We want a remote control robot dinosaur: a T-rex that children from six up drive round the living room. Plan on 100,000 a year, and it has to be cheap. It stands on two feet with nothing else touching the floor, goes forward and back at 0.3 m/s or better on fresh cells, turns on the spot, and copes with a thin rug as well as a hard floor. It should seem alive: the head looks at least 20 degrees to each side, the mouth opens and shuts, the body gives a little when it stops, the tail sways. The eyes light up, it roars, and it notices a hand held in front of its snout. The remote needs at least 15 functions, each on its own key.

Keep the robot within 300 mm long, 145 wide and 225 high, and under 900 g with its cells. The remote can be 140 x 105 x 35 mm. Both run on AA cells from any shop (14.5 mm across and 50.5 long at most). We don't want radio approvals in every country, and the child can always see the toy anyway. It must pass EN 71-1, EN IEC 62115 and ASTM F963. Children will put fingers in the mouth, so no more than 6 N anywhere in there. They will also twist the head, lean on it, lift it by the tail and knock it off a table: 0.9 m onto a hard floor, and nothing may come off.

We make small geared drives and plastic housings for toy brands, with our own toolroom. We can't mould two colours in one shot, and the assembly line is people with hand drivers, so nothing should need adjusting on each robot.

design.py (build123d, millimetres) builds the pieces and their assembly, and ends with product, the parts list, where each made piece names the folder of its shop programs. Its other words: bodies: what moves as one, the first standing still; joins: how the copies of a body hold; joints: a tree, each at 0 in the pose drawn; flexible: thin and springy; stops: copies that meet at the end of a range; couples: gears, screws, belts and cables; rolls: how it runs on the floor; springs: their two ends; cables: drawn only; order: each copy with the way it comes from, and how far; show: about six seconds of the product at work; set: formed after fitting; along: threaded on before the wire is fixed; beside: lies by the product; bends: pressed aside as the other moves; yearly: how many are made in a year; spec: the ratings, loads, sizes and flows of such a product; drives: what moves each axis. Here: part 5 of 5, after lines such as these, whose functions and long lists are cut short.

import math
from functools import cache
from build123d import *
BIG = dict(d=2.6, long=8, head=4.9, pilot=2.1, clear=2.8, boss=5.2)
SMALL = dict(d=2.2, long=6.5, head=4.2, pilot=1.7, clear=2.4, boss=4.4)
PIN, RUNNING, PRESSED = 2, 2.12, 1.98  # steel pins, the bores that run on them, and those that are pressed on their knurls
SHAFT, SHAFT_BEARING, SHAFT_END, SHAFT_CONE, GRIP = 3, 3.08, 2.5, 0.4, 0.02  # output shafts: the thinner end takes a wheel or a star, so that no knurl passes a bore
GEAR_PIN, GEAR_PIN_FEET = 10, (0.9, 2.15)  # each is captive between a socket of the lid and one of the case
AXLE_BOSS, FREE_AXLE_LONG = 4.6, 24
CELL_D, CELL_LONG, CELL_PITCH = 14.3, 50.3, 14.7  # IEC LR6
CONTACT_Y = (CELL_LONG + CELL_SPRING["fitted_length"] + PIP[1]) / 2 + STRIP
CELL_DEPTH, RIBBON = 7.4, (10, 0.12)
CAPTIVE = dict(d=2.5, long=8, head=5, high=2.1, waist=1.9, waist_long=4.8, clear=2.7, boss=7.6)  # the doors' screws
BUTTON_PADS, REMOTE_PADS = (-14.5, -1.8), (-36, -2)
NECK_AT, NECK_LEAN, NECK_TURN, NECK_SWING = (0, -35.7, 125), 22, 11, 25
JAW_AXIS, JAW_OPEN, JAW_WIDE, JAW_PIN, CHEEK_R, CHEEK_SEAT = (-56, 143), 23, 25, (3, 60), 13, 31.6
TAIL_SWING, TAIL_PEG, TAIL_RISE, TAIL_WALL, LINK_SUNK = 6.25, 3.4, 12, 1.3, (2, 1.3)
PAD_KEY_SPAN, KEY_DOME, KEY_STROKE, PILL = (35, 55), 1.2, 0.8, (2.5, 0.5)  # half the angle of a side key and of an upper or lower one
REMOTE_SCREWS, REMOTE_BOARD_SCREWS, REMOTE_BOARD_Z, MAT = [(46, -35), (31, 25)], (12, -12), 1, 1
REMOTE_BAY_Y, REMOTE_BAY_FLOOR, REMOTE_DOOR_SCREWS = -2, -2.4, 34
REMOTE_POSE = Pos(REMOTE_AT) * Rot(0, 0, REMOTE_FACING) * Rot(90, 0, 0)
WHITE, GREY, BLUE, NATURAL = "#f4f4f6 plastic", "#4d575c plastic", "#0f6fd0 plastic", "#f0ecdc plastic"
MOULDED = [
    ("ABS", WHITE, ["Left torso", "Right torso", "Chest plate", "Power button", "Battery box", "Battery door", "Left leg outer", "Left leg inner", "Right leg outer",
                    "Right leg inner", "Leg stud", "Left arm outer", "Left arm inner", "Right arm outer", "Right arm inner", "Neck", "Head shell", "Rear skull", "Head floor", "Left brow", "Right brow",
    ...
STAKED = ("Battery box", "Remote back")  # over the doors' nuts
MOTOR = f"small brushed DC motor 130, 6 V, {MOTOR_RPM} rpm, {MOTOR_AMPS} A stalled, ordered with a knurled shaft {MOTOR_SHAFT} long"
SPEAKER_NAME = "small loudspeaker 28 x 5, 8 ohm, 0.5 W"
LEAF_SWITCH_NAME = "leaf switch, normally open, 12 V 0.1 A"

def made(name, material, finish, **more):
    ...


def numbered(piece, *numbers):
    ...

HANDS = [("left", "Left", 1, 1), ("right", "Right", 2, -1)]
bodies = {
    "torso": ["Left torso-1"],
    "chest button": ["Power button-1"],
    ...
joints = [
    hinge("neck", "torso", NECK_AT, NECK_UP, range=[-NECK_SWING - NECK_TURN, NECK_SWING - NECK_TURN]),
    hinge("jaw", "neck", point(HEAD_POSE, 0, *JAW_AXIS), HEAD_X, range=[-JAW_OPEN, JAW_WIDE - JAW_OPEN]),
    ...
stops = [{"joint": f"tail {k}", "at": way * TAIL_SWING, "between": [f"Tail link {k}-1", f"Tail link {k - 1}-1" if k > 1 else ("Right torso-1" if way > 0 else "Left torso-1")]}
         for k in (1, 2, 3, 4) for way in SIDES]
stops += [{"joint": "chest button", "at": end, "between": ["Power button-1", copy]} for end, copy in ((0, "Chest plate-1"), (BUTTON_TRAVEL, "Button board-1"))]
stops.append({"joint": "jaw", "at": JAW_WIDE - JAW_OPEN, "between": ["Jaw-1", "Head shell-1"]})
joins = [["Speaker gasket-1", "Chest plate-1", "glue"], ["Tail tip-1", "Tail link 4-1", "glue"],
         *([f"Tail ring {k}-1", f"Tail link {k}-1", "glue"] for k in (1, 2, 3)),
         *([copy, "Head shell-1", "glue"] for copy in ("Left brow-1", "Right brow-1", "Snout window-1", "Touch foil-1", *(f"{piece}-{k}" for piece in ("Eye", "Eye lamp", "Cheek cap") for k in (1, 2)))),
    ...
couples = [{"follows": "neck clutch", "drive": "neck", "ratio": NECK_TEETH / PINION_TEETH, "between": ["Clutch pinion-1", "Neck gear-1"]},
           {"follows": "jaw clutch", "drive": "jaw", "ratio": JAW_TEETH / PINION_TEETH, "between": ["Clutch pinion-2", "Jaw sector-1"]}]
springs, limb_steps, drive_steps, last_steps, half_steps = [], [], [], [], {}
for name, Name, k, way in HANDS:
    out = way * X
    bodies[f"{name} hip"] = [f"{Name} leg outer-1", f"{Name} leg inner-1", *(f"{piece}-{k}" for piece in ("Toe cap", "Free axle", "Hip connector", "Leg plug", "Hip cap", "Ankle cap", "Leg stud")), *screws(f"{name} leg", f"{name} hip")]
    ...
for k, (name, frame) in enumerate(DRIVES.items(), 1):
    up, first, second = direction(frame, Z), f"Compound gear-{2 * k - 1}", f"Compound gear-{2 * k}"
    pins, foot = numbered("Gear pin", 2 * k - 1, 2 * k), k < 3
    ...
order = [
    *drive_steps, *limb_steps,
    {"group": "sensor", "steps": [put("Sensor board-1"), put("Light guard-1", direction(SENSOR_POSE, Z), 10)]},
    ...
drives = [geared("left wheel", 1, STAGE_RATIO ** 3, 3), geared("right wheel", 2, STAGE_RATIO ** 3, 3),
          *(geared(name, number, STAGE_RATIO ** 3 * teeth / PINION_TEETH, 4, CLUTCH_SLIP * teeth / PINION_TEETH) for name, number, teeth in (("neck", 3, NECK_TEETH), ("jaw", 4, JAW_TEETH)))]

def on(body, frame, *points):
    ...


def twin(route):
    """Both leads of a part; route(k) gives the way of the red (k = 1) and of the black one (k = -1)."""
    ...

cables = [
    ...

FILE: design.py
    *twin(lambda k: [*on("torso", REMOTE_POSE * Pos(0, REMOTE_BAY_Y + k * CELL_PITCH / 2), (-CONTACT_Y, 0, 0.2), (-31, 0, -0.6)),
                     *on("torso", REMOTE_POSE, (REMOTE_PADS[0], REMOTE_PADS[1] + 4 * k, REMOTE_BOARD_Z))])]

product = {
    "name": "Infrared toy T-rex with remote",
    "yearly": 100000,
    "pieces": {
        **{name: made(name, material, finish, **({"set": True} if name in STAKED else {})) for material, finish, names in MOULDED for name in names},
        **{name: made(name, "cold-heading steel C10C", "nickel") for name in ("Wheel axle", "Clutch shaft")},
        **{name: made(name, "stainless spring steel 301", "nickel", flexible=True) for name in ("Battery terminal", "Outer terminal", "Cross bridge")},
        "Cell spring": made("Cell spring", "spring steel", "nickel"),
        **{name: made(name, "FR4", "green") for name in ("Main board", "Button board", "Sensor board", "Remote board")},
        **{name: made(name, "spring steel", "steel") for name in ("Hip spring", "Clutch spring")},
        "Friction washer": made("Friction washer", "rubber", "#c8c8c4 plastic"),
        "Motor": {"bought": MOTOR, "material": "steel", "finish": "zinc steel", "grams": 16.6},
        "Motor shaft": {"bought": MOTOR, "material": "steel", "finish": "steel", "grams": 0.25},
        "Motor capacitor": {"bought": "ceramic disc capacitor 100 nF 50 V", "material": "ceramic", "finish": "#c8823c plastic", "grams": 0.08},
        "Clutch washer": {"bought": f"ISO7089 M{SHAFT}"},
        "Speaker basket": {"bought": SPEAKER_NAME, "material": "zinc steel", "finish": "zinc steel", "grams": 5.2},
        "Speaker cone": {"bought": SPEAKER_NAME, "material": "paper or polyester film", "finish": "black", "grams": 0.16, "flexible": True},
        "Speaker gasket": {"bought": SPEAKER_NAME, "material": "grey board", "finish": "grey", "grams": 0.08},
        "Speaker terminals": {"bought": SPEAKER_NAME, "material": "epoxy board with solder pads", "finish": "green", "grams": 0.03},
        "Centre switch": {"bought": LEAF_SWITCH_NAME, "material": "PA6", "finish": "black plastic", "grams": 0.15},
        "Centre switch leaf": {"bought": LEAF_SWITCH_NAME, "material": "phosphor bronze", "finish": "brass", "grams": 0.05, "flexible": True},
        "Leg plug": {"bought": "wire-to-wire plug and socket, 2 pins, 1.25 pitch, 1 A", "material": "PA6", "finish": NATURAL, "grams": 0.1},
        "Touch foil": {"bought": "self-adhesive copper foil, touch electrode", "material": "copper", "finish": "copper", "grams": 0.05},
        "Eye lamp": {"bought": "LED 3", "finish": BLUE},
        "Emitter": {"bought": "LED 3", "finish": "clear"},
        "Cell": {"bought": "CELL AA", "grams": 23},
        "Key pill": {"bought": f"keypad contact pill {PILL[0]} x {PILL[1]}, carbon-filled silicone, under 100 ohm", "material": "conductive silicone", "finish": "black rubber", "grams": 0.005},
        "Pull ribbon": {"bought": f"polyester ribbon, {RIBBON[0]} wide", "material": "polyester fabric", "finish": "black", "grams": 0.06, "flexible": True},
        "Door screw": {"bought": f"captive pan-head screw M{CAPTIVE['d']} x {CAPTIVE['long']}, cross recess, shank waisted to {CAPTIVE['waist']}", "material": "steel", "finish": "zinc steel", "grams": 0.45,
                       "threads": [{"male": True, "d": CAPTIVE["d"], "pitch": 0.45, "from": [0, 0, -CAPTIVE["waist_long"]], "to": [0, 0, -CAPTIVE["long"]]}]},
        "Door clip": {"bought": f"DIN6799 {CAPTIVE['waist']}"},
        "Door nut": {"bought": f"ISO4032 M{CAPTIVE['d']}"},
        "Gear pin": {"bought": f"ISO2338 {PIN}x{GEAR_PIN}"},
        "Free axle": {"bought": f"ISO2338 {PIN}x{FREE_AXLE_LONG}"},
        "Jaw pin": {"bought": f"ISO2338 {JAW_PIN[0]}x{JAW_PIN[1]}"},
        "Small screw": {"bought": f"TAPPING {SMALL['d']}x{SMALL['long']}"},
        "Big screw": {"bought": f"TAPPING {BIG['d']}x{BIG['long']}"}},
    "bodies": bodies, "joins": joins, "joints": joints, "stops": stops, "couples": couples, "springs": springs, "drives": drives, "cables": cables, "order": order,
    "bends": [["Centre switch leaf-1", "Neck gear-1"]],
    "rolls": {"along": [0, -1, 0], "wheels": [[f"{name} {joint}", f"{piece}-{k}"] for name, _, k, _ in HANDS for joint, piece in (("wheel", "Tyre"), ("free wheel", "Free wheel"))]},
    "beside": numbered("Grip tip", 1, 2),
    "show": [{"light": True, "move": {"roll": 120, "jaw": -JAW_OPEN, "neck": -NECK_SWING - NECK_TURN, **{f"tail {k}": -TAIL_SWING for k in (1, 2, 3, 4)}}, "seconds": 1.6},
             {"move": {"jaw": 0, "neck": NECK_SWING - NECK_TURN, **{f"tail {k}": TAIL_SWING for k in (1, 2, 3, 4)}}, "seconds": 1.2},
             {"move": {"jaw": -JAW_OPEN, "neck": -NECK_TURN, **{f"tail {k}": -TAIL_SWING for k in (1, 2, 3, 4)}}, "seconds": 0.7},
             {"move": {"jaw": 0, "left shoulder": 15, "right shoulder": 15}, "seconds": 0.7},
             {"move": {"jaw": -JAW_OPEN, "left shoulder": 0, "right shoulder": 0}, "seconds": 0.6},
             {"move": {"roll": 0, "jaw": 0, "neck": 0, **{f"tail {k}": 0 for k in (1, 2, 3, 4)}}, "seconds": 1.5}],
    "spec": {"grams": 782 + 136, "volts": 6}}
